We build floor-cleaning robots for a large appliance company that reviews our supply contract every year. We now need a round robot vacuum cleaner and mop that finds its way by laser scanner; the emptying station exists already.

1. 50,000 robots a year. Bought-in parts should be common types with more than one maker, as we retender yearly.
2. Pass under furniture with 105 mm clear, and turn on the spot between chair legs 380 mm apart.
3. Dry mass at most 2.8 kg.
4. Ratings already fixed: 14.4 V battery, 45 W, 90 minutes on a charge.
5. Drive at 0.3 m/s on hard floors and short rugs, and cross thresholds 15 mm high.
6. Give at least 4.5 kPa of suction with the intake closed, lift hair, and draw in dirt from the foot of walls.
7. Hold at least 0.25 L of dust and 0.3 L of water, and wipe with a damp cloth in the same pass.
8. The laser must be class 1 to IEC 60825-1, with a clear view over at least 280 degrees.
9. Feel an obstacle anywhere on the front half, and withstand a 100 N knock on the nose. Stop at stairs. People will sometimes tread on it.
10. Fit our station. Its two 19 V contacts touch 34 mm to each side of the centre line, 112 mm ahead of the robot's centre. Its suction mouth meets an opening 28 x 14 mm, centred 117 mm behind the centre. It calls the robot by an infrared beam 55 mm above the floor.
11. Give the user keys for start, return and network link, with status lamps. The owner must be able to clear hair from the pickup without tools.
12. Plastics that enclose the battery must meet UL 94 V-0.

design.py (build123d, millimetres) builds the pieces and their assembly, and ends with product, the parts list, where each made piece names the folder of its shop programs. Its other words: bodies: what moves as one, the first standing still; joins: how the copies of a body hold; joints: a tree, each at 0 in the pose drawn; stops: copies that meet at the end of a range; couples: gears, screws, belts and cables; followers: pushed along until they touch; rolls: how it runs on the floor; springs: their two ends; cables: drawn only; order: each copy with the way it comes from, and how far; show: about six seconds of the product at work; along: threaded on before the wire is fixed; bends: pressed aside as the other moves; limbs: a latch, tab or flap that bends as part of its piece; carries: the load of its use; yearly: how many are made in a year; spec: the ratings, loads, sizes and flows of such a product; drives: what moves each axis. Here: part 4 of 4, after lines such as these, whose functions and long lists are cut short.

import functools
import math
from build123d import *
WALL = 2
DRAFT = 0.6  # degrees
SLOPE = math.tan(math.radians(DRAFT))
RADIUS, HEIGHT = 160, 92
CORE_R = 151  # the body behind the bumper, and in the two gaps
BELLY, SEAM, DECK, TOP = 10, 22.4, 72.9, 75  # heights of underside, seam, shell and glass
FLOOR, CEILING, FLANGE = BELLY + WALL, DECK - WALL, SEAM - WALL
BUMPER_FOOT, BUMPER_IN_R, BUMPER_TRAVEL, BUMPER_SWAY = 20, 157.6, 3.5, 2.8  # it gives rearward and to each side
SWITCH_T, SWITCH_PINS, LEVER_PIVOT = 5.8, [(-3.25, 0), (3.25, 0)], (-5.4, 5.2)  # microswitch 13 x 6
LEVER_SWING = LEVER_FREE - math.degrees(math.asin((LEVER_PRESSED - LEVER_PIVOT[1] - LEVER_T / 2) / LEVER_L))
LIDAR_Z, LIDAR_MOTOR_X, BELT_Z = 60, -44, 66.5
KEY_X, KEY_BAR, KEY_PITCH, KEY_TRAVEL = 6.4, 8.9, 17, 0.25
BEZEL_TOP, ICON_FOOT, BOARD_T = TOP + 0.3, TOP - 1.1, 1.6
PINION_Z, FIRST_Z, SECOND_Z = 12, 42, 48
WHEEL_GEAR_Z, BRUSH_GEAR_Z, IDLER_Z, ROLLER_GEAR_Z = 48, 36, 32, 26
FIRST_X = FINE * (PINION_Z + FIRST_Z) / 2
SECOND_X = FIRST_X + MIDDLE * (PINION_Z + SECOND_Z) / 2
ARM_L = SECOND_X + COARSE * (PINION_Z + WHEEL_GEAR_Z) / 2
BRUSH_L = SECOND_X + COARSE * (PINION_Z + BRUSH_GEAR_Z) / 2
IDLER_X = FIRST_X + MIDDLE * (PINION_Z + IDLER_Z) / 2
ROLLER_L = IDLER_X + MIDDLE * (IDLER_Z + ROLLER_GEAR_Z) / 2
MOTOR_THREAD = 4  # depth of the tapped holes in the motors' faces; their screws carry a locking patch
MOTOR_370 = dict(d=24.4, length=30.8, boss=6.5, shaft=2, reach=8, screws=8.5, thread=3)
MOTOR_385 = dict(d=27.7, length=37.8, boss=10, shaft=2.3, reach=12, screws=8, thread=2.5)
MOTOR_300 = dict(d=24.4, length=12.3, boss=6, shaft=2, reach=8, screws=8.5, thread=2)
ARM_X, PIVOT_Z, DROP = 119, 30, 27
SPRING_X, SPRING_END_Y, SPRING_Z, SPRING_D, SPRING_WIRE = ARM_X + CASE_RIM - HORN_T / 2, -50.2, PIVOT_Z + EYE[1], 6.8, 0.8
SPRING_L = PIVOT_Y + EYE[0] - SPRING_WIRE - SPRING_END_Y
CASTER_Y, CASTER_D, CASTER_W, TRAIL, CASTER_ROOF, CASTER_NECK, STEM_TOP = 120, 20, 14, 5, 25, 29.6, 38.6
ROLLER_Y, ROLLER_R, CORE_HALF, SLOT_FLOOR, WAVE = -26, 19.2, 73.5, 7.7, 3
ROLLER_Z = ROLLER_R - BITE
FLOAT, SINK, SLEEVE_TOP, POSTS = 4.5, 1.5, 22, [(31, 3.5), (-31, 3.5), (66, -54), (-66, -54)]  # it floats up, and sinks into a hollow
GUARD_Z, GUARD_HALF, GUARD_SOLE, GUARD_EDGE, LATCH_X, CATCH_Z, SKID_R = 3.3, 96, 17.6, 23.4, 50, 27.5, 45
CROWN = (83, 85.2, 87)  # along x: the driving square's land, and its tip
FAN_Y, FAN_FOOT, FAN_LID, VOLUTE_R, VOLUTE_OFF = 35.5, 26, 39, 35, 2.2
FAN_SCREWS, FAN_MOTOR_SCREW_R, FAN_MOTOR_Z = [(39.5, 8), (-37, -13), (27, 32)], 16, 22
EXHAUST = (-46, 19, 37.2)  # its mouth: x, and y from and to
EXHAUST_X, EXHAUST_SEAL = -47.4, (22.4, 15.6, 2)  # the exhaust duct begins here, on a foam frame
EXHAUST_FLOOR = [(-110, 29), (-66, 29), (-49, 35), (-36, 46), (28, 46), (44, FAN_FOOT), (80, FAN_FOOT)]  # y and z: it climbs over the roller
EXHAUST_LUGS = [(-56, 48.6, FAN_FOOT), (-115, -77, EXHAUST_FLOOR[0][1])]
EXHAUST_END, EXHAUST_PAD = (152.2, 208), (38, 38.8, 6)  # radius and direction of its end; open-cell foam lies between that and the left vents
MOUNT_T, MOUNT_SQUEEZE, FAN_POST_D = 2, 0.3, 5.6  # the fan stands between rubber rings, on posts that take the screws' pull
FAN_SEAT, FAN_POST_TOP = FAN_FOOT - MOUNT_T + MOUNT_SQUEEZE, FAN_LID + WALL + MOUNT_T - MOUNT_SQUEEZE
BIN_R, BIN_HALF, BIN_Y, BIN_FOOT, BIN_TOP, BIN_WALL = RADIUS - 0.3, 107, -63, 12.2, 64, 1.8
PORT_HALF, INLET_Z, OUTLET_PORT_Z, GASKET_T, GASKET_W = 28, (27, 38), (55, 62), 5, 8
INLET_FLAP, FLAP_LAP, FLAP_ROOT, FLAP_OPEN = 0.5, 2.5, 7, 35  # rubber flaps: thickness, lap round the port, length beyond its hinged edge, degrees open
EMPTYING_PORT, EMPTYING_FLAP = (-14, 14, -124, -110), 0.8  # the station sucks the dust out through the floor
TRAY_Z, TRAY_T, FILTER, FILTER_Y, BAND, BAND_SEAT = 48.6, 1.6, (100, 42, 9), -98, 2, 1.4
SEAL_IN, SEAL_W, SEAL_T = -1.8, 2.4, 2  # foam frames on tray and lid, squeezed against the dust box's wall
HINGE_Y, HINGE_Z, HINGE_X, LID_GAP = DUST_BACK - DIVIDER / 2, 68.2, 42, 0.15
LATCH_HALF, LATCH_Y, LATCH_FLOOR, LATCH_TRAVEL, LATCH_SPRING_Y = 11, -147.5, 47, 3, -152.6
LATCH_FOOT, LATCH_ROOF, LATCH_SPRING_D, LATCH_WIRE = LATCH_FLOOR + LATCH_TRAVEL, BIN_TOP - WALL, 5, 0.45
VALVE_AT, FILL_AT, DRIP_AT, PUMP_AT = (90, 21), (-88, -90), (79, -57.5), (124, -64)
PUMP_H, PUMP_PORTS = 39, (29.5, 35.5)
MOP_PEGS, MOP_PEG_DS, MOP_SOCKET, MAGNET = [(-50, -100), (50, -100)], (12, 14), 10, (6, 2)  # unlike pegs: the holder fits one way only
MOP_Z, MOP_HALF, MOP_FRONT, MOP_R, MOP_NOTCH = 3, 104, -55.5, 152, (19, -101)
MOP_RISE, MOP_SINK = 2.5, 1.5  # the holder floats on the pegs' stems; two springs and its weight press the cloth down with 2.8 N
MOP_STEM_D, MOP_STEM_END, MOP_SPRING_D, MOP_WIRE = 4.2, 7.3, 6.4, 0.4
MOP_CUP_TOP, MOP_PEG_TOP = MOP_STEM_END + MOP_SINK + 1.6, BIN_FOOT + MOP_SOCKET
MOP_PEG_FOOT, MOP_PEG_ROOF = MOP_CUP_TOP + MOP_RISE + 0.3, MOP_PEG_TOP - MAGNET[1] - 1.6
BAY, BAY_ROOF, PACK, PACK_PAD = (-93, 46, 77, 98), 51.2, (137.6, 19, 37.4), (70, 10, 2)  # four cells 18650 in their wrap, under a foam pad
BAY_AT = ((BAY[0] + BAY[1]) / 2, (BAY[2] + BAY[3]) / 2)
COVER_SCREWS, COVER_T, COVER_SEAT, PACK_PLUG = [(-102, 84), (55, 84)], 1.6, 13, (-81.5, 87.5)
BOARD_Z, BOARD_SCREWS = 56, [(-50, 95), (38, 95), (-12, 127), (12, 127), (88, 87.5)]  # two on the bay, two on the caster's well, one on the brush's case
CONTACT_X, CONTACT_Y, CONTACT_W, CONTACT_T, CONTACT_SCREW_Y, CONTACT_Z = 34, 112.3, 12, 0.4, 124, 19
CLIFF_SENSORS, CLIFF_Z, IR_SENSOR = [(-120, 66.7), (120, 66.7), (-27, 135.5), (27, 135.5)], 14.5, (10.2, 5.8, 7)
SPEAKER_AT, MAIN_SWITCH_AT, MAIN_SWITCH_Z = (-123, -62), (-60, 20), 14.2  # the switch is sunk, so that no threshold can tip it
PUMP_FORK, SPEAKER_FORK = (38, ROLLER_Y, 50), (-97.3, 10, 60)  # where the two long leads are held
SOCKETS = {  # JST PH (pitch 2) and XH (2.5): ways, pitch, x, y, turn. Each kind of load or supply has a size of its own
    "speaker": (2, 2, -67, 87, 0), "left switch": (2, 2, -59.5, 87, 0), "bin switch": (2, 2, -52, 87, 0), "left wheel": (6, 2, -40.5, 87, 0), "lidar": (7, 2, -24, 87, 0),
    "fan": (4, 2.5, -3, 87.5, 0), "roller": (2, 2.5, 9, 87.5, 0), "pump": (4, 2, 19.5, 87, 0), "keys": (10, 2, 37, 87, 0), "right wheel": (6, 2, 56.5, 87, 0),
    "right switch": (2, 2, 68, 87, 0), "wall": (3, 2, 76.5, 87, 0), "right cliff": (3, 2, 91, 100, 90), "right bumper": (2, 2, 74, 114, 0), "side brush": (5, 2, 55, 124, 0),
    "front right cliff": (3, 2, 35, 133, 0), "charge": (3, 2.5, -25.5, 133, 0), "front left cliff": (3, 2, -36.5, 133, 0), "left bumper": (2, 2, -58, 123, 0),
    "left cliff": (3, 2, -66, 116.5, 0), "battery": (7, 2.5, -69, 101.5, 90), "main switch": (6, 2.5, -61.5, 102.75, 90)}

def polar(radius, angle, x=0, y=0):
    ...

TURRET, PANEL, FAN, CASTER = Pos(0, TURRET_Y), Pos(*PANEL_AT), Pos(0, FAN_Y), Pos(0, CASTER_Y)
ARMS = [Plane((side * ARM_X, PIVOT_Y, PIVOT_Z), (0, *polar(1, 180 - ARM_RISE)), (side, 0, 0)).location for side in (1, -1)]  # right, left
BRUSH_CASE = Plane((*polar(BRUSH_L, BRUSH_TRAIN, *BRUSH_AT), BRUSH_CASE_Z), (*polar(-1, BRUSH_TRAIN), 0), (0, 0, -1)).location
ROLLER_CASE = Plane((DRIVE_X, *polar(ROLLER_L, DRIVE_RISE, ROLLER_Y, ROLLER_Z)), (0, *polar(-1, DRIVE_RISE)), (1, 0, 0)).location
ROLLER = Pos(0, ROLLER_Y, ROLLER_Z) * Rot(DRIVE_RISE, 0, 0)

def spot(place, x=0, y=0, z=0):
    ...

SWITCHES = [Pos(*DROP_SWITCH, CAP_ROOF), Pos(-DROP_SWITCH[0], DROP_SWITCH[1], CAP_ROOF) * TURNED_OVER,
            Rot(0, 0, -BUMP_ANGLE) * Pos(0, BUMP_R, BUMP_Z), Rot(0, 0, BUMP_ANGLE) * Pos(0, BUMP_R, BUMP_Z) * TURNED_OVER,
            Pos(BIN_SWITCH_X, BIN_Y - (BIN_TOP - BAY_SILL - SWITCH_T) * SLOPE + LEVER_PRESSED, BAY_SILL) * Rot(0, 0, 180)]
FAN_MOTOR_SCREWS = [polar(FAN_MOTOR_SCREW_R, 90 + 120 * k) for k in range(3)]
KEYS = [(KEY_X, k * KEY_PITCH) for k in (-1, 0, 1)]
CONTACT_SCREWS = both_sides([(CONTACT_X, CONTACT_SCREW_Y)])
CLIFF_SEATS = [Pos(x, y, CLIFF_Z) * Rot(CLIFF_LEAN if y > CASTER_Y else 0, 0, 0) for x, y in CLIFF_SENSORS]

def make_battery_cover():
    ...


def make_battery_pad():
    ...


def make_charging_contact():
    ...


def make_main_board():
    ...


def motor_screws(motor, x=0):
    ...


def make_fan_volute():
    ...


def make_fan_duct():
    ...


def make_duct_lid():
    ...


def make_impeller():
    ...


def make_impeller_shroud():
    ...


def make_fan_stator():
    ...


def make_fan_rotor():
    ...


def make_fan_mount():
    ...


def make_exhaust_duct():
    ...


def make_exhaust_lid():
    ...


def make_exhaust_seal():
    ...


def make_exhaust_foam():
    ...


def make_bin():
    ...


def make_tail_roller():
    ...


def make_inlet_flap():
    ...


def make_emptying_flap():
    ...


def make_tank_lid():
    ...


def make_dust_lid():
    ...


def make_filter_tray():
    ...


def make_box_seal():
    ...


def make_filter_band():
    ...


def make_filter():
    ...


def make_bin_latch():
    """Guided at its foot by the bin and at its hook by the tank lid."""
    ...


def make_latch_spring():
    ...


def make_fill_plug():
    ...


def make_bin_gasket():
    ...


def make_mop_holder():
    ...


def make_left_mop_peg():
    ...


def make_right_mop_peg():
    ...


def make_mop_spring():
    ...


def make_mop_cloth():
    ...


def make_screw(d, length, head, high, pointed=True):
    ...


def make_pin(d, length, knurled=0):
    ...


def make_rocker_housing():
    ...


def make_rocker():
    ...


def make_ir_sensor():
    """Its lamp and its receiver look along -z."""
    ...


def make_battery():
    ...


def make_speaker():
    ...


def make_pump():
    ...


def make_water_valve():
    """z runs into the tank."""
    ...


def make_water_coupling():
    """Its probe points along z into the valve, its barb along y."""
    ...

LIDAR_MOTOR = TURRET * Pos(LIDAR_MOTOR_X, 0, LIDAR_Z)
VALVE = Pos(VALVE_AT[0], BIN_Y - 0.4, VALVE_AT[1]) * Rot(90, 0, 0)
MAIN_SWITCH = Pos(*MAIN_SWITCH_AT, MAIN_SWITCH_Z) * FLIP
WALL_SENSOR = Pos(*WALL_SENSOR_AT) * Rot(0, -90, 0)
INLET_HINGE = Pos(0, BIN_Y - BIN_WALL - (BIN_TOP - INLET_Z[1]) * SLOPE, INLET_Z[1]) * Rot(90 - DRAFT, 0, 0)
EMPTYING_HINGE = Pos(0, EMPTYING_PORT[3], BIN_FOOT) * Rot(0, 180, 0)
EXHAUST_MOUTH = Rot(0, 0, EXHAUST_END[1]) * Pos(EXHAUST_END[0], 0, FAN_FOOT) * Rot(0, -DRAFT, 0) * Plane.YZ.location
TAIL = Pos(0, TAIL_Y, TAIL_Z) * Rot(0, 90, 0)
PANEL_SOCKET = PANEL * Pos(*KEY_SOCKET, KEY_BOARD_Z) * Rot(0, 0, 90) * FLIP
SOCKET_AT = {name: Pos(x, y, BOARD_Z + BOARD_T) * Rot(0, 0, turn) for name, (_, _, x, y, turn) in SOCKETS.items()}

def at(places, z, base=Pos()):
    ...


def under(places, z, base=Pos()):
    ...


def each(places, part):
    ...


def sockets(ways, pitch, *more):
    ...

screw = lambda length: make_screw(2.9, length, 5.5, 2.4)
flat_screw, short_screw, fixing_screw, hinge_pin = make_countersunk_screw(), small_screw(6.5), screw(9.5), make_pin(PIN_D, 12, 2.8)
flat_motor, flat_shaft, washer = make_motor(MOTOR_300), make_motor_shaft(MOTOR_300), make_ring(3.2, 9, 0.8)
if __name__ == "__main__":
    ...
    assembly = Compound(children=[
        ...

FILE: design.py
        *each(at(POSTS, SLEEVE_TOP + FLOAT), washer),  # Float washer
        *each(at(POSTS, SLEEVE_TOP + FLOAT + 0.8), fixing_screw),  # Float screw
        FAN * make_fan_volute(),  # Fan volute-1
        FAN * make_fan_duct(),  # Fan duct-1
        FAN * make_duct_lid(),  # Duct lid-1
        FAN * make_fan_stator(),  # Fan motor stator-1
        FAN * make_fan_rotor(),  # Fan motor rotor-1
        FAN * make_impeller(),  # Impeller-1
        FAN * make_impeller_shroud(),  # Impeller shroud-1
        *each(under(FAN_MOTOR_SCREWS, FAN_MOTOR_Z - 1.2, FAN), short_screw),  # Fan motor screw
        *each(at(FAN_SCREWS, FAN_FOOT - MOUNT_T, FAN) + at(FAN_SCREWS, FAN_LID + WALL, FAN), make_fan_mount()),  # Fan mount
        *each(at(FAN_SCREWS, FAN_POST_TOP, FAN), washer),  # Fan washer
        *each(at(FAN_SCREWS, FAN_POST_TOP + 0.8, FAN), fixing_screw),  # Fan screw
        Pos() * make_exhaust_duct(),  # Exhaust duct-1
        Pos() * make_exhaust_lid(),  # Exhaust lid-1
        Pos(EXHAUST_X, FAN_Y + (EXHAUST[1] + EXHAUST[2]) / 2 - 0.1, FAN_FOOT) * Rot(0, -DRAFT, 0) * Plane.YZ.location * Pos(0, EXHAUST_SEAL[1] / 2 - 0.3) * make_exhaust_seal(),  # Exhaust seal-1
        EXHAUST_MOUTH * Pos(0, EXHAUST_FLOOR[0][1] - FAN_FOOT + EXHAUST_PAD[1] / 2) * make_exhaust_foam(),  # Exhaust foam-1
        *each([Pos(x, y, z + WALL) for x, y, z in EXHAUST_LUGS], fixing_screw),  # Exhaust screw
        Pos() * make_bin(),  # Bin-1
        Pos() * make_tank_lid(),  # Tank lid-1
        Pos() * make_dust_lid(),  # Dust lid-1
        *each([Pos(side * (HINGE_X - 6), HINGE_Y, HINGE_Z) * Rot(0, side * 90, 0) for side in (1, -1)], hinge_pin),  # Hinge pin
        Pos() * make_filter_tray(),  # Filter tray-1
        *each([Pos(0, 0, TRAY_Z + TRAY_T), Pos(0, 0, BIN_TOP - SEAL_T)], make_box_seal()),  # Box seal
        Pos(0, FILTER_Y, TRAY_Z + TRAY_T) * make_filter(),  # Filter-1
        Pos(0, FILTER_Y, TRAY_Z + TRAY_T) * make_filter_band(),  # Filter band-1
        Pos() * make_bin_latch(),  # Bin latch-1
        Pos(0, LATCH_SPRING_Y, LATCH_FLOOR) * make_latch_spring(),  # Latch spring-1
        Pos(*FILL_AT, BIN_TOP + WALL) * make_fill_plug(),  # Fill plug-1
        Pos(0, BIN_Y + GASKET_T - BIN_TOP * SLOPE, 0) * Rot(90 - DRAFT, 0, 0) * make_bin_gasket(),  # Bin gasket-1
        INLET_HINGE * make_inlet_flap(),  # Inlet flap-1

        EMPTYING_HINGE * make_emptying_flap(),  # Emptying flap-1
        TAIL * make_tail_roller(),  # Tail roller-1
        TAIL * Pos(0, 0, -6) * hinge_pin,  # Tail pin-1
        VALVE * make_water_valve(),  # Water valve-1
        VALVE * make_water_coupling(),  # Water coupling-1
        Pos(*PUMP_AT, FLOOR) * make_pump(),  # Water pump-1
        Pos() * make_mop_holder(),  # Mop holder-1
        Pos() * make_mop_cloth(),  # Mop cloth-1
        Pos(*MOP_PEGS[0]) * make_left_mop_peg(),  # Left mop peg-1
        Pos(*MOP_PEGS[1]) * make_right_mop_peg(),  # Right mop peg-1
        *each(at(MOP_PEGS, MOP_CUP_TOP), make_mop_spring()),  # Mop spring
        *each(under(MOP_PEGS, MOP_STEM_END), make_screw(2.2, 8, 6.2, 1.6, False)),  # Mop screw
        *each([place for z in (0.05, -MAGNET[1]) for place in at(MOP_PEGS, MOP_PEG_TOP + z)], make_pin(*MAGNET)),  # Mop magnet
        Pos(*BAY_AT, FLOOR + 0.5) * make_battery(),  # Battery-1
        Pos(-6, BAY_AT[1], BAY_ROOF - PACK_PAD[2]) * make_battery_pad(),  # Battery pad-1
        Pos() * make_battery_cover(),  # Battery cover-1
        *each(under(COVER_SCREWS, COVER_SEAT), fixing_screw),  # Cover screw
        *each([place * Rot(0, 0, -90) for place in at(CONTACT_SCREWS, CONTACT_Z)], make_charging_contact()),  # Charging contact
        *each(at(CONTACT_SCREWS, CONTACT_Z + CONTACT_T), screw(6.5)),  # Contact screw
        *each(CLIFF_SEATS + [WALL_SENSOR], make_ir_sensor()),  # Infrared sensor
        Pos(*SPEAKER_AT, 13) * make_speaker(),  # Speaker-1
        MAIN_SWITCH * make_rocker_housing(),  # Main switch-1
        MAIN_SWITCH * make_rocker(),  # Main switch rocker-1
        Pos(0, 0, BOARD_Z) * make_main_board(),  # Main board-1
        *each(at(BOARD_SCREWS, BOARD_Z + BOARD_T), short_screw),  # Board screw
        *sockets(2, 2),  # Socket PH2
        *sockets(3, 2),  # Socket PH3
        *sockets(4, 2),  # Socket PH4
        *sockets(5, 2),  # Socket PH5
        *sockets(6, 2),  # Socket PH6
        *sockets(7, 2),  # Socket PH7
        *sockets(10, 2, PANEL_SOCKET),  # Socket PH10
        *sockets(2, 2.5),  # Socket XH2
        *sockets(3, 2.5),  # Socket XH3
        *sockets(4, 2.5),  # Socket XH4
        *sockets(6, 2.5),  # Socket XH6
        *sockets(7, 2.5),  # Socket XH7
    ])


# ---------------------------------------------------------------- the product
BLACK, GREY, SMOKE, WHITE, RIM = "#151515 plastic", "#4a4c50 plastic", "#060607 plastic", "#e8e6de plastic", "#343436 plastic"
X, Y, Z = [1, 0, 0], [0, 1, 0], [0, 0, 1]
LEFTWARD, REARWARD, DOWN = [-1, 0, 0], [0, -1, 0], [0, 0, -1]
SIDES = ("right", "left")
OUTWARD, INWARD = (X, LEFTWARD), (LEFTWARD, X)


def made(material, finish, *names, **more):
    return {name: {"folder": name.lower().replace(" ", "_"), "material": material, "finish": finish, **more} for name in names}


def unit(sold_as, material, finish, grams, **more):
    return {"bought": sold_as, "material": material, "finish": finish, "grams": grams, **more}


def standard(sold_as, *names):
    return {name: {"bought": sold_as} for name in names}


def motor_unit(name, sold_as, motor, grams, shaft_grams):
    threads = [{"male": False, "d": motor["thread"], "pitch": {2: 0.4, 2.5: 0.45, 3: 0.5}[motor["thread"]], "from": [x, y, 0], "to": [x, y, -MOTOR_THREAD]} for x, y in motor_screws(motor)]
    return {name: unit(sold_as, "steel", "zinc steel", grams, threads=threads), name + " shaft": unit(sold_as, "steel", "steel", shaft_grams)}


def copies(name, *numbers):
    """copies("Pin", 3) is Pin-1 to Pin-3; copies("Pin", 3, 4) is Pin-3 and Pin-4."""
    return [f"{name}-{k}" for k in range(numbers[0] if len(numbers) > 1 else 1, numbers[-1] + 1)]


def ones(*names):
    return [name + "-1" for name in names]


def socket_copy(name):
    ways, pitch = SOCKETS[name][:2]
    alike = [other for other, size in SOCKETS.items() if size[:2] == (ways, pitch)]
    return f"Socket {'PH' if pitch == 2 else 'XH'}{ways}-{alike.index(name) + 1}"


def way(place, x=0, y=0, z=1):
    return [round(b - a, 6) for a, b in zip(spot(place), spot(place, x, y, z))]


def hinge(name, on, place, axis=None, **more):
    return {"name": name, "type": "hinge", "on": on, "moves": name, "at": spot(place), "axis": axis or way(place), **more}


def slide(name, on, place, axis, travel, back=0, **more):
    return {"name": name, "type": "slide", "on": on, "moves": name, "at": spot(place), "axis": axis, "range": [-back, travel], **more}


def flap(name, place, high):
    """The part of a rubber flap that bends open."""
    return {"name": name.lower(), "of": name + "-1", "box": [[-2 * PORT_HALF, -2 * high, -1], [2 * PORT_HALF, FLAP_LAP, 2]],
            "at": spot(place, 0, FLAP_LAP), "axis": way(place, -1, 0, 0), "range": [0, FLAP_OPEN]}


def mesh(follows, drive, teeth_of_drive, teeth_of_follower, between):
    return {"follows": follows, "drive": drive, "ratio": -teeth_of_drive / teeth_of_follower, "between": between}


def put(names, source=None, travel=40, **more):
    return {"put": [names] if isinstance(names, str) else names, **({"from": source, "travel": travel} if source else {}), **more}


def group(name, *steps):
    return {"group": name, "steps": list(steps)}


def cable(d, finish, points, end="frame"):
    """Through the points, on the frame; the last one lies on the body named."""
    heading = lambda a, b: [round((q - p) / math.dist(a, b), 3) for p, q in zip(a, b)]
    legs = [heading(a, b) for a, b in zip(points, points[1:])]
    ways = [heading((0, 0, 0), [p + q for p, q in zip(a, b)]) for a, b in zip(legs[:1] + legs, legs + legs[-1:])]
    return {"d": d, "finish": finish, "through": [[end if point is points[-1] else "frame", list(point), along] for point, along in zip(points, ways)]}


def out_of(socket, pin, toward):
    """The first points of a core that rises from one end of a plug (pin -1 or 1) and bends toward a point."""
    ways, pitch = SOCKETS[socket][:2]
    start = Vector(spot(SOCKET_AT[socket], pin * pitch * max(ways / 4, 0.5), 0, 3 * pitch + 1.8))
    return [start, start + Vector(toward[0] - start.X, toward[1] - start.Y).normalized() * 3 + Vector(0, 0, 2.2)]


def lead(socket, d, colour, points, terminals, end="frame"):
    """Two cores, or two bundles of cores, side by side from a plug through the points to their terminals; the return is black."""
    path = [Vector(point) for point in (spot(SOCKET_AT[socket], z=10), *points, terminals[0])]
    across, cores = Vector(way(SOCKET_AT[socket], 1, 0, 0)), {pin: out_of(socket, pin, points[0]) for pin in (-1, 1)}
    for before, here, after in zip(path, path[1:], path[2:]):
        along = (after - before).normalized()
        across = (across - along * across.dot(along)).normalized()
        for pin, core in cores.items():
            core.append(here + across * (0.55 * d * pin))
    ends = sorted(terminals, key=lambda terminal: across.dot(Vector(terminal)))
    return [cable(d, tint + " rubber", [[round(v, 2) for v in point] for point in (*core, terminal)], end) for core, terminal, tint in zip(cores.values(), ends, (colour, "black"))]


def tags(place, pitch, x=0, y=0, z=0):
    return [spot(place, x + side * pitch / 2, y, z) for side in (-1, 1)]


def wheel_module(k):
    """Assembly of one suspension arm with its motor, gears and wheel."""
    n, out, inboard = k + 1, OUTWARD[k], INWARD[k]
    return group(SIDES[k] + " module", put(f"{SIDES[k].title()} wheel arm-1"), put(f"Wheel bush-{n}", out), put([f"Wheel motor-{n}", f"Wheel motor shaft-{n}"], inboard),
                 put(copies("Screw M3", 2 * n - 1, 2 * n), out), put(f"Pinion-{n}", out), put(copies("Gear pin", 2 * n - 1, 2 * n), out), put(f"Wheel gear-{n}", out),
                 put(f"First gear-{n}", out), put(f"Second gear-{n}", out),
                 group(SIDES[k] + " cover", put(f"Arm cover-{n}"), put(f"Small bush-{n}", inboard)), put(f"@{SIDES[k]} cover", out), put(copies("Case screw", 4 * n - 3, 4 * n), out),
                 group(SIDES[k] + " tyred hub", put(f"Wheel hub-{n}"), put(f"Tyre-{n}", in_place="poured")),  # injected round the hub
                 put(f"@{SIDES[k]} tyred hub", inboard), put(f"Wheel screw-{n}", inboard))


KEY_NAMES = ("start key", "home key", "link key")
LEVERS = ("right wheel switch", "left wheel switch", "right bumper switch", "left bumper switch", "bin switch")
LEVER_PUSHERS = ("Right wheel arm-1", "Left wheel arm-1", "Bumper-1", "Bumper-1", "Bin-1")
MOP_PEG_NAMES = ones("Left mop peg", "Right mop peg")
FLAT_SCREW = unit("countersunk thread-forming screw ISO 7050 2.2 x 8", "steel", "blackened steel", 0.2, threads=[{"male": True, "d": 2.2, "pitch": -0.8, "from": [0, 0, -1.1], "to": [0, 0, -8]}])
MICROSWITCH, TACT, ROCKER = "microswitch 13 x 6 with hinge lever, trips at 8 +-0.5 mm from its holes, 0.1 A 30 V", "tactile switch PTS645, 4.3 high, J-leads, 1.6 N", "rectangular rocker switch 15 x 10.5, 1-pole, 10 A"
HEPA = "pleated HEPA filter 100 x 42 x 9 with a foam band round its frame"
FAN_MOTOR = "brushless outer-rotor motor with driver and knurled shaft, 14.4 V 30 W, 30000 rpm"

product = {
    "name": "Robot vacuum cleaner and mop with lidar",
    "yearly": 50000,
    "pieces": {
        **made("PC-ABS V0", BLACK, "Chassis", "Upper shell", "Battery cover"),  # the shell closes the battery's bay above the plug
        **made("ABS", BLACK, "Bumper strip", "Turret collar", "Lidar base", "Lidar rotor", "Lidar hood", "Right wheel arm", "Left wheel arm", "Arm cover", "Right wheel cap",
               "Left wheel cap", "Brush gear case", "Brush gear cover", "Side brush hub", "Roller housing", "Roller gear case", "Roller gear cover", "Fan volute", "Fan duct", "Duct lid", "Bin", "Tank lid",
               "Mouth frame", "Exhaust duct", "Exhaust lid"),
        **made("ABS", RIM, "Bumper", "Rear rim", "Turret cap"),
        **made("ABS", "#202020 plastic", "Panel bezel"),
        **made("ABS", SMOKE, "Start key", "Home key", "Link key"),
        **made("PC", SMOKE, "Bumper window", "Icon window"),
        **made("ABS", "chrome", "Turret ring"),
        **made("ABS", GREY, "Wheel hub", "Roller guard", "Roller core", "Roller drive end", "Roller idle end", "Bearing block", "Dust lid", "Filter tray", "Mop holder",
               "Left mop peg", "Right mop peg"),
        **made("acetal (POM)", GREY, "Bin latch"),
        **made("acetal (POM)", WHITE, "First gear", "Wheel gear", "Brush gear", "Roller gear", "Lidar pulley", "Caster wheel", "Tail roller"),
        **made("PA6", "#d9d2b8 plastic", "Pinion", "Roller pinion", "Second gear", "Idler gear"),
        **made("PA6", BLACK, "Caster fork"),
        **made("PA6-GF30", GREY, "Impeller", "Impeller shroud"),
        **made("TPE", "black rubber", "Tyre", "Bellows"),
        **made("rubber NBR", "#b5352a rubber", "Roller vane"),
        **made("rubber NBR", "black rubber", "Floor lip", "Fan mount", "Inlet flap", "Emptying flap"),
        **made("silicone", "grey rubber", "Fill plug"),
        **made("foam", "dark grey foam", "Bin gasket", "Box seal", "Exhaust foam", "Exhaust seal", "Battery pad"),
        **made("felt", "light blue felt", "Mop cloth"),  # nonwoven microfibre
        **made("stainless spring steel 301", "stainless steel", "Bumper leaf spring", flexible=True),
        **made("spring steel", "blackened steel", "Wheel spring"),
        **made("stainless steel 304", "stainless steel", "Latch spring", "Mop spring", "Caster stem"),
        **made("brass C260", "nickel", "Charging contact"),
        **made("FR4", "green", "Main board", "Key board"),
        "Top plate": unit("toughened glass 297 x 2, cut to size, printed black on its back", "glass", "#1e201f paint", 315),
        **motor_unit("Wheel motor", "brushed DC motor 370 with Hall encoder and knurled shaft, 12 V, 6000 rpm", MOTOR_370, 56, 2.5),
        **motor_unit("Roller motor", "brushed DC motor RS-385 with short tags and knurled shaft, 12 V, 9500 rpm", MOTOR_385, 75, 0.45),
        **motor_unit("Brush motor", "flat brushed DC motor RF-300 with knurled shaft, 12 V, 7000 rpm", MOTOR_300, 22, 0.25),
        **motor_unit("Lidar motor", "flat brushed DC motor RF-300 with knurled shaft, 5 V, 2400 rpm", MOTOR_300, 22, 0.25),
        "Fan motor stator": unit(FAN_MOTOR, "steel", "zinc steel", 28),
        "Fan motor rotor": unit(FAN_MOTOR, "steel", "steel", 14),
        "Ranging head": unit("laser triangulation head, class 1, 5 V, with optical fork and inductive supply", "FR4", "dark green plastic", 24),
        "Lidar link board": unit("lidar base board with supply coil and optical data receiver, 5 V", "FR4", "green plastic", 5),
        "Lidar belt": unit("round drive belt 1.5 mm, endless, 200 long", "polyurethane", "black rubber", 0.4, flexible=True),
        "Battery": unit("lithium-ion battery pack 4 x 18650, 14.4 V 3200 mAh, with protection, thermistor and socket", "PVC", "#2f66b0 plastic", 200),
        "Water pump": unit("micro diaphragm water pump 5 V 1 W", "ABS", WHITE, 28),
        "Water valve": unit("silicone slit valve 8 mm", "silicone", "white rubber", 0.4),
        "Water coupling": unit("barbed elbow 3 mm with probe", "PC", WHITE, 0.4),
        "Filter": unit(HEPA, "paper", "white", 9),
        "Filter band": unit(HEPA, "foam", "dark grey foam", 0.1),
        "Speaker": unit("sealed voice speaker 20 mm, 8 ohm, 1 W", "zinc steel", "zinc steel", 2.5),
        "Infrared sensor": unit("reflective infrared sensor 10 x 6 x 7, 5 V", "PC", SMOKE, 0.6),
        "Bristle tuft": unit("tuft of nylon filaments 0.2 mm", "PA6", "#c4c4c4 plastic", 0.3, flexible=True),
        "Bristle row": unit("nylon strip brush 144 x 11", "PA6", "#1a1a1a plastic", 1.5, flexible=True),
        "Microswitch": unit(MICROSWITCH, "pbt", "black plastic", 0.5),
        "Microswitch lever": unit(MICROSWITCH, "stainless steel 301", "stainless steel", 0.1),
        "Tactile switch": unit(TACT, "pa6", "black plastic", 0.25),
        "Tactile switch button": unit(TACT, "pom", "grey plastic", 0.03),
        "Main switch": unit(ROCKER, "pa66", "black plastic", 1.4),
        "Main switch rocker": unit(ROCKER, "pa66", "red plastic", 0.5),
        **{socket_copy(name)[:-2]: unit(f"JST {socket_copy(name)[7:9]} header with keyed plug, {ways} ways", "pa66", WHITE, 0.12 * ways) for name, (ways, *_) in SOCKETS.items()},
        "Wheel bush": unit("sintered bronze bush 10 x 14 x 10", "sintered bronze", "bronze", 5),
        "Small bush": unit("sintered bronze bush 6 x 10 x 6", "sintered bronze", "bronze", 2),
        "Brush bush": unit("sintered bronze bush 7 x 10 x 8", "sintered bronze", "bronze", 2.1),
        "Roller bush": unit("sintered bronze bush 14 x 18 x 5", "sintered bronze", "bronze", 3.3),
        "Idle bush": unit("sintered bronze bush 4 x 8 x 6", "sintered bronze", "bronze", 1.5),
        "Idle pin": unit("hardened and ground stainless pin 4 x 12, knurled at one end", "stainless steel 420", "stainless steel", 1.2),
        "Caster clip": unit("split grip ring of round wire 4.6 x 0.45", "spring steel", "blackened steel", 0.02, flexible=True),
        "Mop screw": unit("stainless thread-forming screw for plastics with collar head 2.2 x 8", "stainless steel 304", "stainless steel", 0.4,
                          threads=[{"male": True, "d": 2.2, "pitch": -1, "from": [0, 0, 0], "to": [0, 0, -8]}]),
        **dict.fromkeys(("Float washer", "Fan washer"), unit("large washer ISO 7093 M3", "steel", "zinc steel", 0.35)),
        "Rim screw": unit("thread-forming screw for plastics WN 1412 2 x 6", "steel", "blackened steel", 0.2, threads=[{"male": True, "d": 2, "pitch": -0.9, "from": [0, 0, 0], "to": [0, 0, -6]}]),
        **dict.fromkeys(("Hinge pin", "Tail pin"), unit("stainless pin 2 x 12, knurled at one end", "stainless steel 304", "stainless steel", 0.3)),
        "Caster axle": unit("stainless pin 3 x 20, knurled at one end", "stainless steel 304", "stainless steel", 1.1),
        "Mop magnet": unit("neodymium disc magnet 6 x 2, N42, nickel plated", "steel", "nickel", 0.43),
        "Case screw": FLAT_SCREW, "Strip screw": FLAT_SCREW,
        **standard("BEARING 6804", "Lidar bearing inner ring", "Lidar bearing outer ring"),
        **standard("TAPPING 2.9x9.5", "Lidar screw", "Wheel screw", "Cap screw", "Brush case screw", "Float screw", "Fan screw", "Exhaust screw", "Cover screw"),
        **standard("TAPPING 2.2x6.5", "Leaf screw", "Key board screw", "Side brush screw", "Fan motor screw", "Board screw"),
        **{name: {"bought": size} for name, size in {
            "Body screw": "TAPPING 2.9x13", "Contact screw": "TAPPING 2.9x6.5", "Turret screw": "TAPPING 2.2x16", "Rotor screw": "TAPPING 2.2x13",
            "Drive screw": "TAPPING 2.2x9.5", "Screw M2": "ISO7045 M2x4", "Screw M2.5": "ISO7045 M2.5x5", "Screw M3": "ISO7045 M3x5", "Gear pin": "ISO2338 2x16",
            "Stub pin": "ISO2338 3x6"}.items()},
    },
    "bodies": {
        "frame": ["Chassis-1"],
        "bumper": ones("Bumper", "Bumper window", "Bumper strip") + copies("Strip screw", 6),
        **{name: parts for n, side in enumerate(SIDES, 1) for name, parts in {
            side + " arm": [f"{side.title()} wheel arm-1", f"Arm cover-{n}", f"Wheel motor-{n}", f"Wheel bush-{n}", f"Small bush-{n}",
                            *copies("Screw M3", 2 * n - 1, 2 * n), *copies("Gear pin", 2 * n - 1, 2 * n), *copies("Case screw", 4 * n - 3, 4 * n)],
            side + " wheel": [f"Wheel gear-{n}", f"Wheel hub-{n}", f"Tyre-{n}", f"Wheel screw-{n}"],
            side + " second gear": [f"Second gear-{n}"], side + " first gear": [f"First gear-{n}"], side + " motor": [f"Wheel motor shaft-{n}", f"Pinion-{n}"]}.items()},
        "caster": ones("Caster fork", "Caster stem", "Caster clip", "Caster axle"), "caster wheel": ["Caster wheel-1"],
        "side brush": ones("Brush gear", "Side brush hub", "Side brush screw") + copies("Bristle tuft", 3),
        "brush second gear": ["Second gear-3"], "brush first gear": ["First gear-3"], "brush motor": ["Brush motor shaft-1", "Pinion-3"],
        "roller float": ones("Roller housing", "Roller guard", "Floor lip", "Roller gear case", "Roller gear cover", "Roller motor", "Roller bush", "Bearing block", "Idle bush") + ["Stub pin-2"]
        + copies("Screw M2.5", 2) + copies("Drive screw", 2) + copies("Gear pin", 7, 8) + copies("Case screw", 13, 16),
        "roller": ones("Roller core", "Roller drive end", "Roller idle end", "Idle pin") + copies("Roller vane", 2) + copies("Bristle row", 2) + ["Roller gear-1"],
        "roller idler": ["Idler gear-1"], "roller first gear": ["First gear-4"], "roller motor": ones("Roller motor shaft", "Roller pinion"),
        "fan": ones("Fan motor rotor", "Impeller", "Impeller shroud"),
        "lidar": ones("Lidar rotor", "Lidar bearing outer ring", "Ranging head", "Lidar hood") + copies("Rotor screw", 3), "lidar motor": ones("Lidar motor shaft", "Lidar pulley"),
        "bin": ones("Bin", "Tank lid", "Filter tray", "Filter", "Latch spring", "Fill plug", "Bin gasket", "Water valve", "Filter band", "Box seal", "Inlet flap", "Emptying flap", "Tail pin",
                    "Left mop peg", "Right mop peg") + copies("Hinge pin", 2) + copies("Mop magnet", 4) + copies("Mop spring", 2) + copies("Mop screw", 2),
        "mop": ones("Mop holder", "Mop cloth"), "tail roller": ["Tail roller-1"],
        "latch": ["Bin latch-1"], "dust lid": ["Dust lid-1", "Box seal-2"], "main switch": ["Main switch rocker-1"],
        **{name: [f"{name.capitalize()}-1", f"Tactile switch button-{n}"] for n, name in enumerate(KEY_NAMES, 1)},
        **{name: [f"Microswitch lever-{n}"] for n, name in enumerate(LEVERS, 1)},
    },
    "joins": [
        # the glass lies on elastic adhesive tape; the welds are ultrasonic, their energy directors not drawn
        *([a + "-1", b + "-1", how] for a, b, how in (
            ("Top plate", "Upper shell", "glue"), ("Bumper window", "Bumper", "glue"), ("Turret ring", "Turret cap", "glue"), ("Icon window", "Panel bezel", "glue"),
            ("Lidar link board", "Lidar base", "glue"), ("Lidar bearing inner ring", "Lidar base", "glue"), ("Lidar bearing outer ring", "Lidar rotor", "glue"),
            ("Lidar pulley", "Lidar motor shaft", "press"), ("Caster stem", "Caster fork", "press"), ("Caster axle", "Caster fork", "press"),
            ("Brush bush", "Brush gear cover", "press"), ("Roller bush", "Roller gear case", "press"), ("Roller pinion", "Roller motor shaft", "press"),
            ("Roller guard", "Roller housing", "snap"), ("Floor lip", "Roller guard", "glue"), ("Roller drive end", "Roller core", "weld"), ("Roller idle end", "Roller core", "weld"),
            ("Duct lid", "Fan duct", "weld"), ("Impeller shroud", "Impeller", "weld"), ("Impeller", "Fan motor rotor", "press"), ("Box seal", "Filter tray", "glue"),
            ("Exhaust lid", "Exhaust duct", "weld"), ("Exhaust foam", "Exhaust duct", "glue"), ("Exhaust seal", "Exhaust duct", "glue"), ("Battery pad", "Chassis", "glue"),
            ("Mouth frame", "Chassis", "glue"), ("Bellows", "Mouth frame", "glue"), ("Idle bush", "Bearing block", "press"), ("Idle pin", "Roller idle end", "press"),
            ("Inlet flap", "Bin", "glue"), ("Emptying flap", "Bin", "glue"), ("Tail pin", "Bin", "press"),
            ("Tank lid", "Bin", "weld"), ("Filter tray", "Bin", "rests"), ("Filter", "Filter tray", "rests"), ("Fill plug", "Tank lid", "press"), ("Bin gasket", "Bin", "glue"),
            ("Water valve", "Bin", "press"), ("Water coupling", "Chassis", "glue"), ("Water pump", "Chassis", "glue"),
            ("Speaker", "Chassis", "glue"), ("Main switch", "Chassis", "snap"), ("Wheel bush", "Right wheel arm", "press"), ("Microswitch", "Right wheel cap", "glue"))),
        ["Wheel bush-2", "Left wheel arm-1", "press"], ["Microswitch-2", "Left wheel cap-1", "glue"], *([copy, "Chassis-1", "glue"] for copy in copies("Microswitch", 3, 5)),
        ["Mop cloth-1", "Mop holder-1", "glue"],  # hook tape on the holder grips the cloth, which peels off for washing
        *(join for n, peg in enumerate(MOP_PEG_NAMES, 1) for join in ([f"Mop magnet-{n}", "Bin-1", "glue"], [f"Mop magnet-{n + 2}", peg, "glue"], [f"Mop magnet-{n + 2}", f"Mop magnet-{n}", "magnet"])),
        ["Stub pin-1", "Brush gear case-1", "press"], ["Stub pin-2", "Roller gear cover-1", "press"],
        ["Box seal-2", "Dust lid-1", "glue"], ["Pinion-3", "Brush motor shaft-1", "press"], ["Socket PH10-2", "Key board-1", "solder"],
        *([f"{a}-{n}", f"{b}-{n}", how] for n in (1, 2) for a, b, how in (("Tyre", "Wheel hub", "overmould"), ("Small bush", "Arm cover", "press"), ("Pinion", "Wheel motor shaft", "press"))),
        *([f"Gear pin-{2 * k + n}", case, "press"] for k, case in enumerate(ones("Right wheel arm", "Left wheel arm", "Brush gear case", "Roller gear case")) for n in (1, 2)),
        *([copy, holder + "-1", how] for name, count, holder, how in (
            ("Tactile switch", 3, "Key board", "solder"), ("Bristle tuft", 3, "Side brush hub", "glue"), ("Roller vane", 2, "Roller core", "glue"), ("Bristle row", 2, "Roller core", "glue"),
            ("Hinge pin", 2, "Tank lid", "press"), ("Infrared sensor", 5, "Chassis", "glue")) for copy in copies(name, count)),
        *([socket_copy(name), "Main board-1", "solder"] for name in SOCKETS),
    ],
    "joints": [
        slide("bumper", "frame", Pos(0, CORE_R, SEAM), REARWARD, BUMPER_TRAVEL),  # a knock on a flank drives it aside and back along its V-notches
        *(joint for side, arm in zip(SIDES, ARMS) for joint in (
            hinge(side + " arm", "frame", arm, X, range=[0, DROP], lifted=True), hinge(side + " wheel", side + " arm", arm * Pos(ARM_L, 0), LEFTWARD),
            hinge(side + " second gear", side + " arm", arm * Pos(SECOND_X, 0), LEFTWARD), hinge(side + " first gear", side + " arm", arm * Pos(FIRST_X, 0), LEFTWARD),
            hinge(side + " motor", side + " arm", arm, LEFTWARD))),
        hinge("caster", "frame", CASTER * Pos(0, 0, STEM_TOP - 4)), hinge("caster wheel", "caster", CASTER * Pos(0, -TRAIL, CASTER_D / 2), LEFTWARD),
        *(hinge(name, "frame", BRUSH_CASE * Pos(x, 0), Z) for name, x in (("side brush", BRUSH_L), ("brush second gear", SECOND_X), ("brush first gear", FIRST_X), ("brush motor", 0))),
        slide("roller float", "frame", ROLLER, Z, FLOAT, SINK, holds_by="load", lifted=True),  # its weight keeps its skids on the floor
        *(hinge(name, "roller float", ROLLER_CASE * Pos(x, 0), LEFTWARD) for name, x in (("roller", ROLLER_L), ("roller idler", IDLER_X), ("roller first gear", FIRST_X), ("roller motor", 0))),
        hinge("fan", "frame", FAN * Pos(0, 0, FAN_FOOT)), hinge("lidar", "frame", TURRET * Pos(0, 0, BELT_Z)), hinge("lidar motor", "frame", LIDAR_MOTOR),
        slide("bin", "frame", Pos(0, BIN_Y, BIN_FOOT), REARWARD, 110, comes_out=True, after={"latch": LATCH_TRAVEL}),
        slide("latch", "bin", Pos(0, LATCH_SPRING_Y, LATCH_FOOT), DOWN, LATCH_TRAVEL),
        slide("mop", "bin", Pos(0, MOP_PEGS[0][1], MOP_CUP_TOP), Z, MOP_RISE, MOP_SINK, lifted=True), hinge("tail roller", "bin", TAIL),
        hinge("dust lid", "bin", Pos(0, HINGE_Y, HINGE_Z), X, range=[0, 170], after={"latch": LATCH_TRAVEL, "bin": 110}, holds_by="hand"),
        hinge("main switch", "frame", MAIN_SWITCH * Pos(0, 0, 0.75), REARWARD, range=[0, 22], holds_by=ones("Main switch", "Main switch rocker")),
        *(slide(name, "frame", PANEL * Pos(*place, TOP), DOWN, KEY_TRAVEL, holds_by=[f"Tactile switch-{n}", f"Tactile switch button-{n}"]) for n, (name, place) in enumerate(zip(KEY_NAMES, KEYS), 1)),
        *(hinge(name, "frame", place * Pos(*LEVER_PIVOT, SWITCH_T / 2), way(place, z=-1), range=[-LEVER_SWING, 0] if name == "bin switch" else [0, LEVER_SWING + 0.4])
          for name, place in zip(LEVERS, SWITCHES)),
    ],
    "stops": [
        *({"joint": "bumper", "at": at_end, "between": ones("Bumper strip", "Chassis")} for at_end in (0, BUMPER_TRAVEL)),
        *({"joint": side + " arm", "at": at_end, "between": ones(side.title() + " wheel arm", side.title() + " wheel cap")} for side in SIDES for at_end in (0, DROP)),
        {"joint": "roller float", "at": -SINK, "between": ones("Roller housing", "Chassis")}, {"joint": "roller float", "at": FLOAT, "between": ones("Roller housing", "Float washer")},
        {"joint": "latch", "at": 0, "between": ones("Bin latch", "Tank lid")}, {"joint": "latch", "at": LATCH_TRAVEL, "between": ones("Bin latch", "Bin")},
        {"joint": "mop", "at": -MOP_SINK, "between": ones("Mop holder", "Mop screw")}, {"joint": "mop", "at": MOP_RISE, "between": ones("Mop holder", "Bin")},
    ],
    "couples": [
        *(couple for n, (output, gear, count, train) in enumerate((("right wheel", "Wheel gear-1", WHEEL_GEAR_Z, "right"), ("left wheel", "Wheel gear-2", WHEEL_GEAR_Z, "left"),
                                                                   ("side brush", "Brush gear-1", BRUSH_GEAR_Z, "brush")), 1) for couple in (
            mesh(train + " second gear", output, count, PINION_Z, [f"Second gear-{n}", gear]),
            mesh(train + " first gear", train + " second gear", SECOND_Z, PINION_Z, [f"First gear-{n}", f"Second gear-{n}"]),
            mesh(train + " motor", train + " first gear", FIRST_Z, PINION_Z, [f"Pinion-{n}", f"First gear-{n}"]))),
        mesh("roller idler", "roller", ROLLER_GEAR_Z, IDLER_Z, ones("Idler gear", "Roller gear")),
        mesh("roller first gear", "roller idler", IDLER_Z, PINION_Z, ["First gear-4", "Idler gear-1"]),
        mesh("roller motor", "roller first gear", FIRST_Z, PINION_Z, ["Roller pinion-1", "First gear-4"]),
        {"follows": "lidar motor", "drive": "lidar", "between": ones("Lidar pulley", "Lidar rotor"), "belt": "Lidar belt-1"},
    ],
    "followers": [{"joint": name, "between": [f"Microswitch lever-{n}", pusher], "toward": -1} for n, (name, pusher) in enumerate(zip(LEVERS, LEVER_PUSHERS), 1)],
    "bends": [ones("Bumper leaf spring", "Bumper"), ones("Bellows", "Roller housing")],
    "limbs": [flap("Inlet flap", INLET_HINGE, INLET_Z[1] - INLET_Z[0]), flap("Emptying flap", EMPTYING_HINGE, EMPTYING_PORT[3] - EMPTYING_PORT[2])],
    "springs": [
        *({"copy": f"Wheel spring-{n}", "from": ["frame", [sign * SPRING_X, SPRING_END_Y, SPRING_Z]], "to": [side + " arm", [sign * SPRING_X, SPRING_END_Y + SPRING_L, SPRING_Z]]}
          for n, side, sign in zip((1, 2), SIDES, (1, -1))),
        {"copy": "Latch spring-1", "from": ["bin", [0, LATCH_SPRING_Y, LATCH_FLOOR]], "to": ["latch", [0, LATCH_SPRING_Y, LATCH_ROOF]]},
        *({"copy": f"Mop spring-{n}", "from": ["mop", [*place, MOP_CUP_TOP]], "to": ["bin", [*place, MOP_PEG_ROOF]]} for n, place in enumerate(MOP_PEGS, 1)),
    ],
    "carries": [{"on": ["Bin-1"], "newtons": 4.5}],  # a full tank and a full dust box
    "rolls": {"along": Y, "wheels": [["right wheel", "Tyre-1"], ["left wheel", "Tyre-2"], ["caster wheel", "Caster wheel-1"]]},
    "drives": [
        *({"joint": side + " wheel", "by": [f"Wheel motor-{n}", f"Wheel motor shaft-{n}"], "rated": 0.12, "peak": 0.4, "speed": 520} for n, side in enumerate(SIDES, 1)),  # 56:1, 0.3 m/s
        {"joint": "roller", "by": ones("Roller motor", "Roller motor shaft"), "rated": 0.05, "peak": 0.2, "speed": 6600},  # 7.6:1, 1100 rpm
        {"joint": "side brush", "by": ones("Brush motor", "Brush motor shaft"), "rated": 0.022, "peak": 0.09, "speed": 840},  # 42:1, 140 rpm
        {"joint": "fan", "by": ones("Fan motor stator", "Fan motor rotor"), "rated": 0.007, "peak": 0.012, "speed": 180000},  # with the intake sealed; its driver holds 30 W, so it slows as air flows
        {"joint": "lidar", "by": ones("Lidar motor", "Lidar motor shaft"), "rated": 0.003, "peak": 0.012, "speed": 1980},  # 5.8:1, 330 rpm
    ],
    # Rails: battery 14.4 V, 3.1 A (45 W), 8.5 A if all motors start at once, on three pins a pole (9 A), through the main switch (10 A) and the time-lag fuse F1 (8 A);
    # 5 V, 1.5 A from U2, which shuts off under 12 V; 3.3 V, 0.6 A from U3; charging 19 V from the contacts, held to 0.8 A and 16.8 V by the charger U10 with Q5.
    # 14.4 V: right and left wheel motor, 1.2 A peak each, by the bridges U5 and U6 (3.6 A); roller motor, held to 2.75 A by the bridge U7, on a plug of 3 A; side brush, 0.3 A, by Q1;
    # fan, 2.1 A, by its own driver. The 12 V motors are pulsed down from the battery's volts. Each brush motor has a shunt that U1 reads, and a self-resetting fuse (F2, F3).
    # 5 V: pump by Q2, lidar motor by Q3, ranging head by Q9 through the link board, the infrared sensors' lamps pulsed by Q7, speaker by Q4.
    # 3.3 V: motor processor U1, mapping computer and radio U4, gyroscope U8, dock receiver U9, the Hall encoders (in the wheel leads), the key board, and the inputs of the sensors and the five microswitches.
    # Each has the lead named for it below. The start key, a wheel switch or a cliff sensor stops all drivers; the main switch cuts their supply. There are no brakes.
    "cables": [
        # the battery's lead has slack to follow the pack out of its bay; those of lidar and keys, to lift the shell off
        *lead("battery", 2.4, "red", [(-80, 99, 67.5), (-96, 99, 65), (-106, 89, 64), (-99, 80, 65), (-86, 84, 65)], tags(Pos(*PACK_PLUG), 9, z=FLOOR + 0.5 + PACK[2] + 6)),
        *lead("main switch", 2.4, "red", [(-68, 91, 68.2), (-76, 81, 66), (-86, 76, 59), (-97, 71, 52), (-96, 58, 51), (-89, 42, 50), (-87, 24, 43), (-76, 18, 39), (-63, 20, 39)], tags(MAIN_SWITCH, 5, 2.5, 0, -16.5)),
        cable(1.4, "red rubber", [*map(list, out_of("charge", -1, (-25, 140))), (-24, 141, 60), (-22, 137, 47), (-27, 126, 34), (-30, CONTACT_SCREW_Y, CONTACT_Z + CONTACT_T)]),

        cable(1.4, "black rubber", [*map(list, out_of("charge", 1, (-21, 140))), (-16, 141, 60), (-2, 138, 51), (18, 134, 46), (28, 126, 33), (30, CONTACT_SCREW_Y, CONTACT_Z + CONTACT_T)]),
        *lead("right wheel", 1.8, "orange", [(64, 79, 65), (69, 68, 52), (63, 52, 38), (63, 39, 31), (72, 35.5, 30)], tags(ARMS[0] * Rot(0, 0, -90), 5, 0, 9.2, -35.8), "right arm"),
        *lead("left wheel", 1.8, "orange", [(-42, 79, 65), (-44, 73, 53), (-45, 62, 44.5), (-48, 50, 42), (-56, 40, 35), (-63, 34, 30.5), (-72, 34.5, 30)], tags(ARMS[1] * Rot(0, 0, -90), 5, 0, 9.2, -35.8), "left arm"),
        *lead("roller", 1.6, "red", [(17, 81, 67), (25, 76, 57), (31, 64, 48), (30, 45, 47), (28.5, 28, 49), (29, 13, 49)], tags(ROLLER_CASE, 18.2, z=-40.3), "roller float"),
        *lead("side brush", 1.1, "red", [(61, 130, 65), (63, 132, 58), (60, 125, 53)], tags(BRUSH_CASE, 16, z=-14.8)),
        *lead("fan", 1.7, "yellow", [(10, 82, 67), (21, 78, 59.5), (35.5, 68, 46), (42, 59, 31), (35, 51, 21)], [spot(FAN, *polar(19, angle), FAN_MOTOR_Z - 0.6) for angle in (20, 30)]),
        *lead("lidar", 1.4, "blue", [(-27, 81, 65), (-27, 77, 56), (-25, 64, 47), (-27, 42, 45), (-29.5, 27, 49), (-28, 36, 55), (-24, 54, 54), (-11, 64, 54.5)], tags(TURRET, 4, 0, 12, LIDAR_Z - 3)),
        *lead("lidar", 1.1, "red", [(-32, 81, 65.5), (-34, 73, 55), (-37, 62, 45), (-41, 51, 43), (-44, 38, 38), (-48, 33, 38), (-46, 38, 42.5)], tags(LIDAR_MOTOR, 16, 0, 1.2, -14)),
        *lead("keys", 2, "grey", [(41, 78, 66), (44, 64, 58), (50, 54, 43), (53, 45, 25), (56, 33, 20), (56, 28, 31), (56, 37, 43), (61, 43, 49)], tags(PANEL_SOCKET, 10, z=7.8)),
        *lead("pump", 1.1, "blue", [(26, 81, 65), (32, 76, 57), (36, 62, 53), (35, 35, 54), (33, 10, 57), (36, -12, 53), PUMP_FORK, (42, -42, 51), (62, -52, 53), (102, -55, 56), (119, -61, 57)], tags(Pos(*PUMP_AT), 6, z=FLOOR + PUMP_H)),
        *lead("speaker", 1.1, "green", [(-75, 80, 62), (-88, 75, 63), (-97, 66, 62), (-96.5, 28, 60), SPEAKER_FORK, (-95, -12, 54), (-94.5, -36, 35), (-97, -51, 26), (-110, -56, 25), (-121, -61, 23)], tags(Pos(*SPEAKER_AT), 6, z=17)),
        *(core for name, place, points in zip(("right switch", "left switch", "right bumper", "left bumper", "bin switch"), SWITCHES, (
            [(77, 80, 65), (97, 72, 58), (104, 56, 57), (107, 37, 57), (116, 23, 56)], [(-66, 80, 65), (-84, 77, 68), (-98, 69, 66), (-104, 37, 58), (-116, 23, 56)],
            [(83, 118, 65), (90, 115, 56), (91, 110, 46)], [(-66, 128, 65), (-83, 121, 54), (-89, 113, 46)],
            [(-47, 79, 66), (-37, 72, 57), (-29, 61, 51), (-27, 43, 51), (-32, 24, 53), (-44, -5, 54), (-50, -42, 53)]))
          for core in lead(name, 1.1, "white", points, tags(place, 5.08, -2.54, -5, SWITCH_T / 2))),
        *(core for name, place, points in zip(("left cliff", "right cliff", "front left cliff", "front right cliff"), CLIFF_SEATS, (
            [(-75, 121, 64), (-89, 116, 56), (-101, 96, 54), (-111, 82, 42), (-119, 71, 31)], [(100, 95, 64), (109, 82, 50), (117, 70, 36)],
            [(-35, 139, 65), (-33, 141, 57.5), (-30, 137, 45)], [(34, 139, 65), (32, 141, 57.5), (30, 137, 45)]))
          for core in lead(name, 1.2, "yellow", points, tags(place, 4.4, z=IR_SENSOR[2]))),
        *lead("wall", 1.2, "yellow", [(86, 80, 66), (112, 74, 60), (132, 63, 57), (141, 49, 56), (143.5, 40, 54)], tags(WALL_SENSOR * Rot(0, 90, 0), 3, -IR_SENSOR[2] / 2, 0, IR_SENSOR[0] / 2)),
        # silicone hoses 3 x 5: tank to pump, and pump to the nozzle over the mop's gutter
        cable(5, "white silicone", [spot(VALVE, 0, 8, -7), (93.5, -56.2, 38), (102, -56, 41.5), (PUMP_AT[0] - 16, -56, FLOOR + PUMP_PORTS[0])]),
        cable(5, "white silicone", [(PUMP_AT[0] - 16, -56, FLOOR + PUMP_PORTS[1]), (94, -56, 47.5), (83, -56, 43), (*DRIP_AT, 32), (*DRIP_AT, 20)]),
    ],
    "order": [
        put("Chassis-1"),
        group("caster", put("Caster fork-1"), put("Caster stem-1", DOWN), put("Caster wheel-1", DOWN), put("Caster axle-1", X), put("Caster clip-1", Z)), put("@caster", DOWN),
        put(copies("Charging contact", 2), Z), put(copies("Contact screw", 2), Z), put(copies("Infrared sensor", 5), Z), put("Speaker-1", Z), put("Battery pad-1", DOWN, 60),
        put("Water pump-1", Z, 70), put("Water coupling-1", Z, 60),
        put(ones("Main switch", "Main switch rocker"), DOWN),
        wheel_module(0), put("@right module", Z, 70), wheel_module(1), put("@left module", Z, 70),
        put(ones("Right wheel cap", "Left wheel cap"), Z, 45), put(copies("Cap screw", 6), Z),
        *(put([f"Microswitch-{n}", f"Microswitch lever-{n}"], Z) for n in range(1, 6)), put(copies("Wheel spring", 2), Z),  # hooked into the horn, then stretched over the peg
        group("brush drive", put("Brush gear case-1"), put(ones("Brush motor", "Brush motor shaft"), Z), put(copies("Screw M2", 3, 4), DOWN), put("Pinion-3", DOWN), put([*copies("Gear pin", 5, 6), "Stub pin-1"], DOWN),
              put("Brush gear-1", DOWN), put("First gear-3", DOWN), put("Second gear-3", DOWN), put("Brush gear cover-1", DOWN), put(copies("Case screw", 9, 12), DOWN), put("Brush bush-1", DOWN)),
        put("@brush drive", Z, 60), put(copies("Brush case screw", 3), Z),
        group("roller drive", put("Roller gear case-1"), put("Roller bush-1", X), put(ones("Roller motor", "Roller motor shaft"), LEFTWARD), put(copies("Screw M2.5", 2), X), put("Roller pinion-1", X),
              put(copies("Gear pin", 7, 8), X), put("First gear-4", X), put("Roller gear-1", X), put("Idler gear-1", X),
              group("roller cover", put("Roller gear cover-1"), put("Stub pin-2", LEFTWARD)), put("@roller cover", X), put(copies("Case screw", 13, 16), X)),
        group("roller unit", put("Roller housing-1"), put("@roller drive", X, 60), put(copies("Drive screw", 2), LEFTWARD),
              group("mouth", put("Mouth frame-1"), put("Bellows-1", Y)), put("@mouth", REARWARD)),
        put("@roller unit", Z, 70), put(copies("Float washer", 4), Z), put(copies("Float screw", 4), Z),
        group("exhaust", put("Exhaust duct-1"), put("Exhaust lid-1", Z), put("Exhaust seal-1", X), put("Exhaust foam-1", way(EXHAUST_MOUTH))), put("@exhaust", Z, 70), put(copies("Exhaust screw", 2), Z, 60),
        group("blower", put("Fan volute-1"), put(ones("Fan motor stator", "Fan motor rotor"), DOWN), put(copies("Fan motor screw", 3), DOWN),
              group("shrouded impeller", put("Impeller-1"), put("Impeller shroud-1", Z)), put("@shrouded impeller", Z)),
        put(copies("Fan mount", 3), Z), put("@blower", Z, 60), group("duct", put("Fan duct-1"), put("Duct lid-1", Z)), put("@duct", Z),
        put(copies("Fan mount", 4, 6), Z), put(copies("Fan washer", 3), Z), put(copies("Fan screw", 3), Z),
        put("Bumper leaf spring-1", Z), put(copies("Leaf screw", 2), Z),
        group("main board", put("Main board-1"), put([socket_copy(name) for name in SOCKETS], Z, 15)), put("@main board", Z), put(copies("Board screw", 5), Z),
        group("scanner", put("Lidar base-1"), put("Lidar link board-1", DOWN), put(ones("Lidar motor", "Lidar motor shaft"), DOWN), put(copies("Screw M2", 2), Z), put("Lidar pulley-1", Z),
              put(ones("Lidar bearing inner ring", "Lidar bearing outer ring"), Z),
              group("rotor", put("Lidar rotor-1"), put("Ranging head-1", Z), put("Lidar hood-1", Z), put(copies("Rotor screw", 3), DOWN)), put("@rotor", Z), put("Lidar belt-1", in_place="wound")),  # stretched over both pulleys
        group("top", put("Upper shell-1"), put("Top plate-1", Z), put("Rear rim-1", Z), put(copies("Rim screw", 6), DOWN), put("Turret collar-1", Z),
              group("cap", put("Turret cap-1"), put("Turret ring-1", Z)), put("@cap", Z), put(copies("Turret screw", 4), DOWN), put("@scanner", DOWN, 70), put(copies("Lidar screw", 4), DOWN),
              group("bezel", put("Panel bezel-1"), put("Icon window-1", Z)), put("@bezel", DOWN, 60), put(ones("Start key", "Home key", "Link key"), DOWN, 60),
              group("key board", put("Key board-1"), *(put([f"Tactile switch-{n}", f"Tactile switch button-{n}"], Z) for n in (1, 2, 3)), put("Socket PH10-2", DOWN)),
              put("@key board", DOWN, 60), put(copies("Key board screw", 2), DOWN)),
        group("bin", put("Bin-1"), put("Latch spring-1", Z), put("Bin latch-1", Z), put("Tank lid-1", Z), put("Fill plug-1", Z), put("Water valve-1", Y),
              put("Inlet flap-1", path=[[0, -10, 0], [0, 0, 50]]), put("Emptying flap-1", DOWN), put("Tail roller-1", DOWN), put("Tail pin-1", X),
              group("tray", put("Filter tray-1"), put("Box seal-1", Z)), put("@tray", path=[[0, 0, BIN_TOP - TRAY_Z + 0.2], [0, 3, 0], [0, 0, 20]]), put(ones("Filter", "Filter band"), Z),
              put(copies("Mop magnet", 2), DOWN), group("lid", put("Dust lid-1"), put("Box seal-2", DOWN)), put("@lid", Z, turn={"at": [0, HINGE_Y, HINGE_Z], "axis": X, "angle": 90}), put("Hinge pin-1", X, 16), put("Hinge pin-2", LEFTWARD, 16), put("Bin gasket-1", Y)),
        put("@bin", REARWARD, 120), put("@top", Z, 70), put(copies("Body screw", 7), DOWN, 65),
        group("bumper", put("Bumper-1"), put("Bumper window-1", Y)), put("@bumper", Y, 180), put("Bumper strip-1", DOWN), put(copies("Strip screw", 6), DOWN),
        put("Battery-1", DOWN, 60), put("Battery cover-1", DOWN), put(copies("Cover screw", 2), DOWN),
        group("roller", put("Roller core-1"), put("Roller drive end-1", X), put("Roller idle end-1", LEFTWARD), put("Idle pin-1", LEFTWARD), put("Roller vane-1", way(ROLLER)), put("Roller vane-2", way(ROLLER, z=-1)),
              put("Bristle row-1", way(ROLLER, y=-1, z=0)), put("Bristle row-2", way(ROLLER, y=1, z=0)), group("block", put("Bearing block-1"), put("Idle bush-1", X)), put("@block", LEFTWARD)),
        put("@roller", turn={"at": [(CROWN[0] + CROWN[1]) / 2, ROLLER_Y, ROLLER_Z], "axis": REARWARD, "angle": 7.5}, path=[[-7.6, 0, 0], [0, 0, -50]]),
        group("guard", put("Roller guard-1"), put("Floor lip-1", DOWN)), put("@guard", DOWN),
        group("side brush", put("Side brush hub-1"), put(copies("Bristle tuft", 3), DOWN)), put("@side brush", DOWN), put("Side brush screw-1", DOWN),
        group("mop", put("Mop holder-1"), put(copies("Mop spring", 2), Z), put(MOP_PEG_NAMES, Z), put(copies("Mop screw", 2), DOWN), put(copies("Mop magnet", 3, 4), Z), put("Mop cloth-1", DOWN)), put("@mop", DOWN),
    ],
    "show": [
        {"move": {"start key": KEY_TRAVEL}, "seconds": 0.3}, {"move": {"start key": 0, "lidar": 180, "fan": 360}, "seconds": 0.5},
        {"move": {"roll": 260, "lidar": 1260, "side brush": 720, "roller": 1440, "fan": 2520}, "seconds": 3, "steady": True},
        {"move": {"roll": 270, "bumper": BUMPER_TRAVEL, "roller float": 3, "lidar": 1440, "side brush": 840, "roller": 1680, "fan": 2880}, "seconds": 0.5},
        {"move": {"roll": 120, "bumper": 0, "roller float": 0, "lidar": 2160, "side brush": 1320, "roller": 2640, "fan": 4320}, "seconds": 1.8, "steady": True},
    ],
    "spec": {
        "size": [2 * RADIUS, 2 * RADIUS, HEIGHT], "grams": 2500, "volts": 14.4, "watts": 45, "run_hours": 1.5,
        # from the floor past the inlet flap to the filter; from the filter through the fan to the foam at the vents; and from the dust box to the station
        "flows": [{"of": "air", "in": [0, ROLLER_Y - 13, GUARD_Z + 1], "out": [0, FILTER_Y + 10, TRAY_Z - 3], "bore": 8, "open": {"inlet flap": FLAP_OPEN}},
                  {"of": "air", "in": [0, FILTER_Y, BIN_TOP - 3], "out": spot(EXHAUST_MOUTH, 0, 22, -4), "bore": 5},
                  {"of": "air", "in": [0, FILTER_Y, TRAY_Z - 20], "out": [0, EMPTYING_PORT[2], MOP_Z], "bore": 8, "open": {"emptying flap": FLAP_OPEN}}],
        "loads": [{"on": "Bumper-1", "newtons": 100, "way": REARWARD, "at": [0, RADIUS, BUMPER_FOOT + 8]}, {"joint": "latch", "newtons": 15}],  # a knock at 0.3 m/s, and a thumb
    },
}
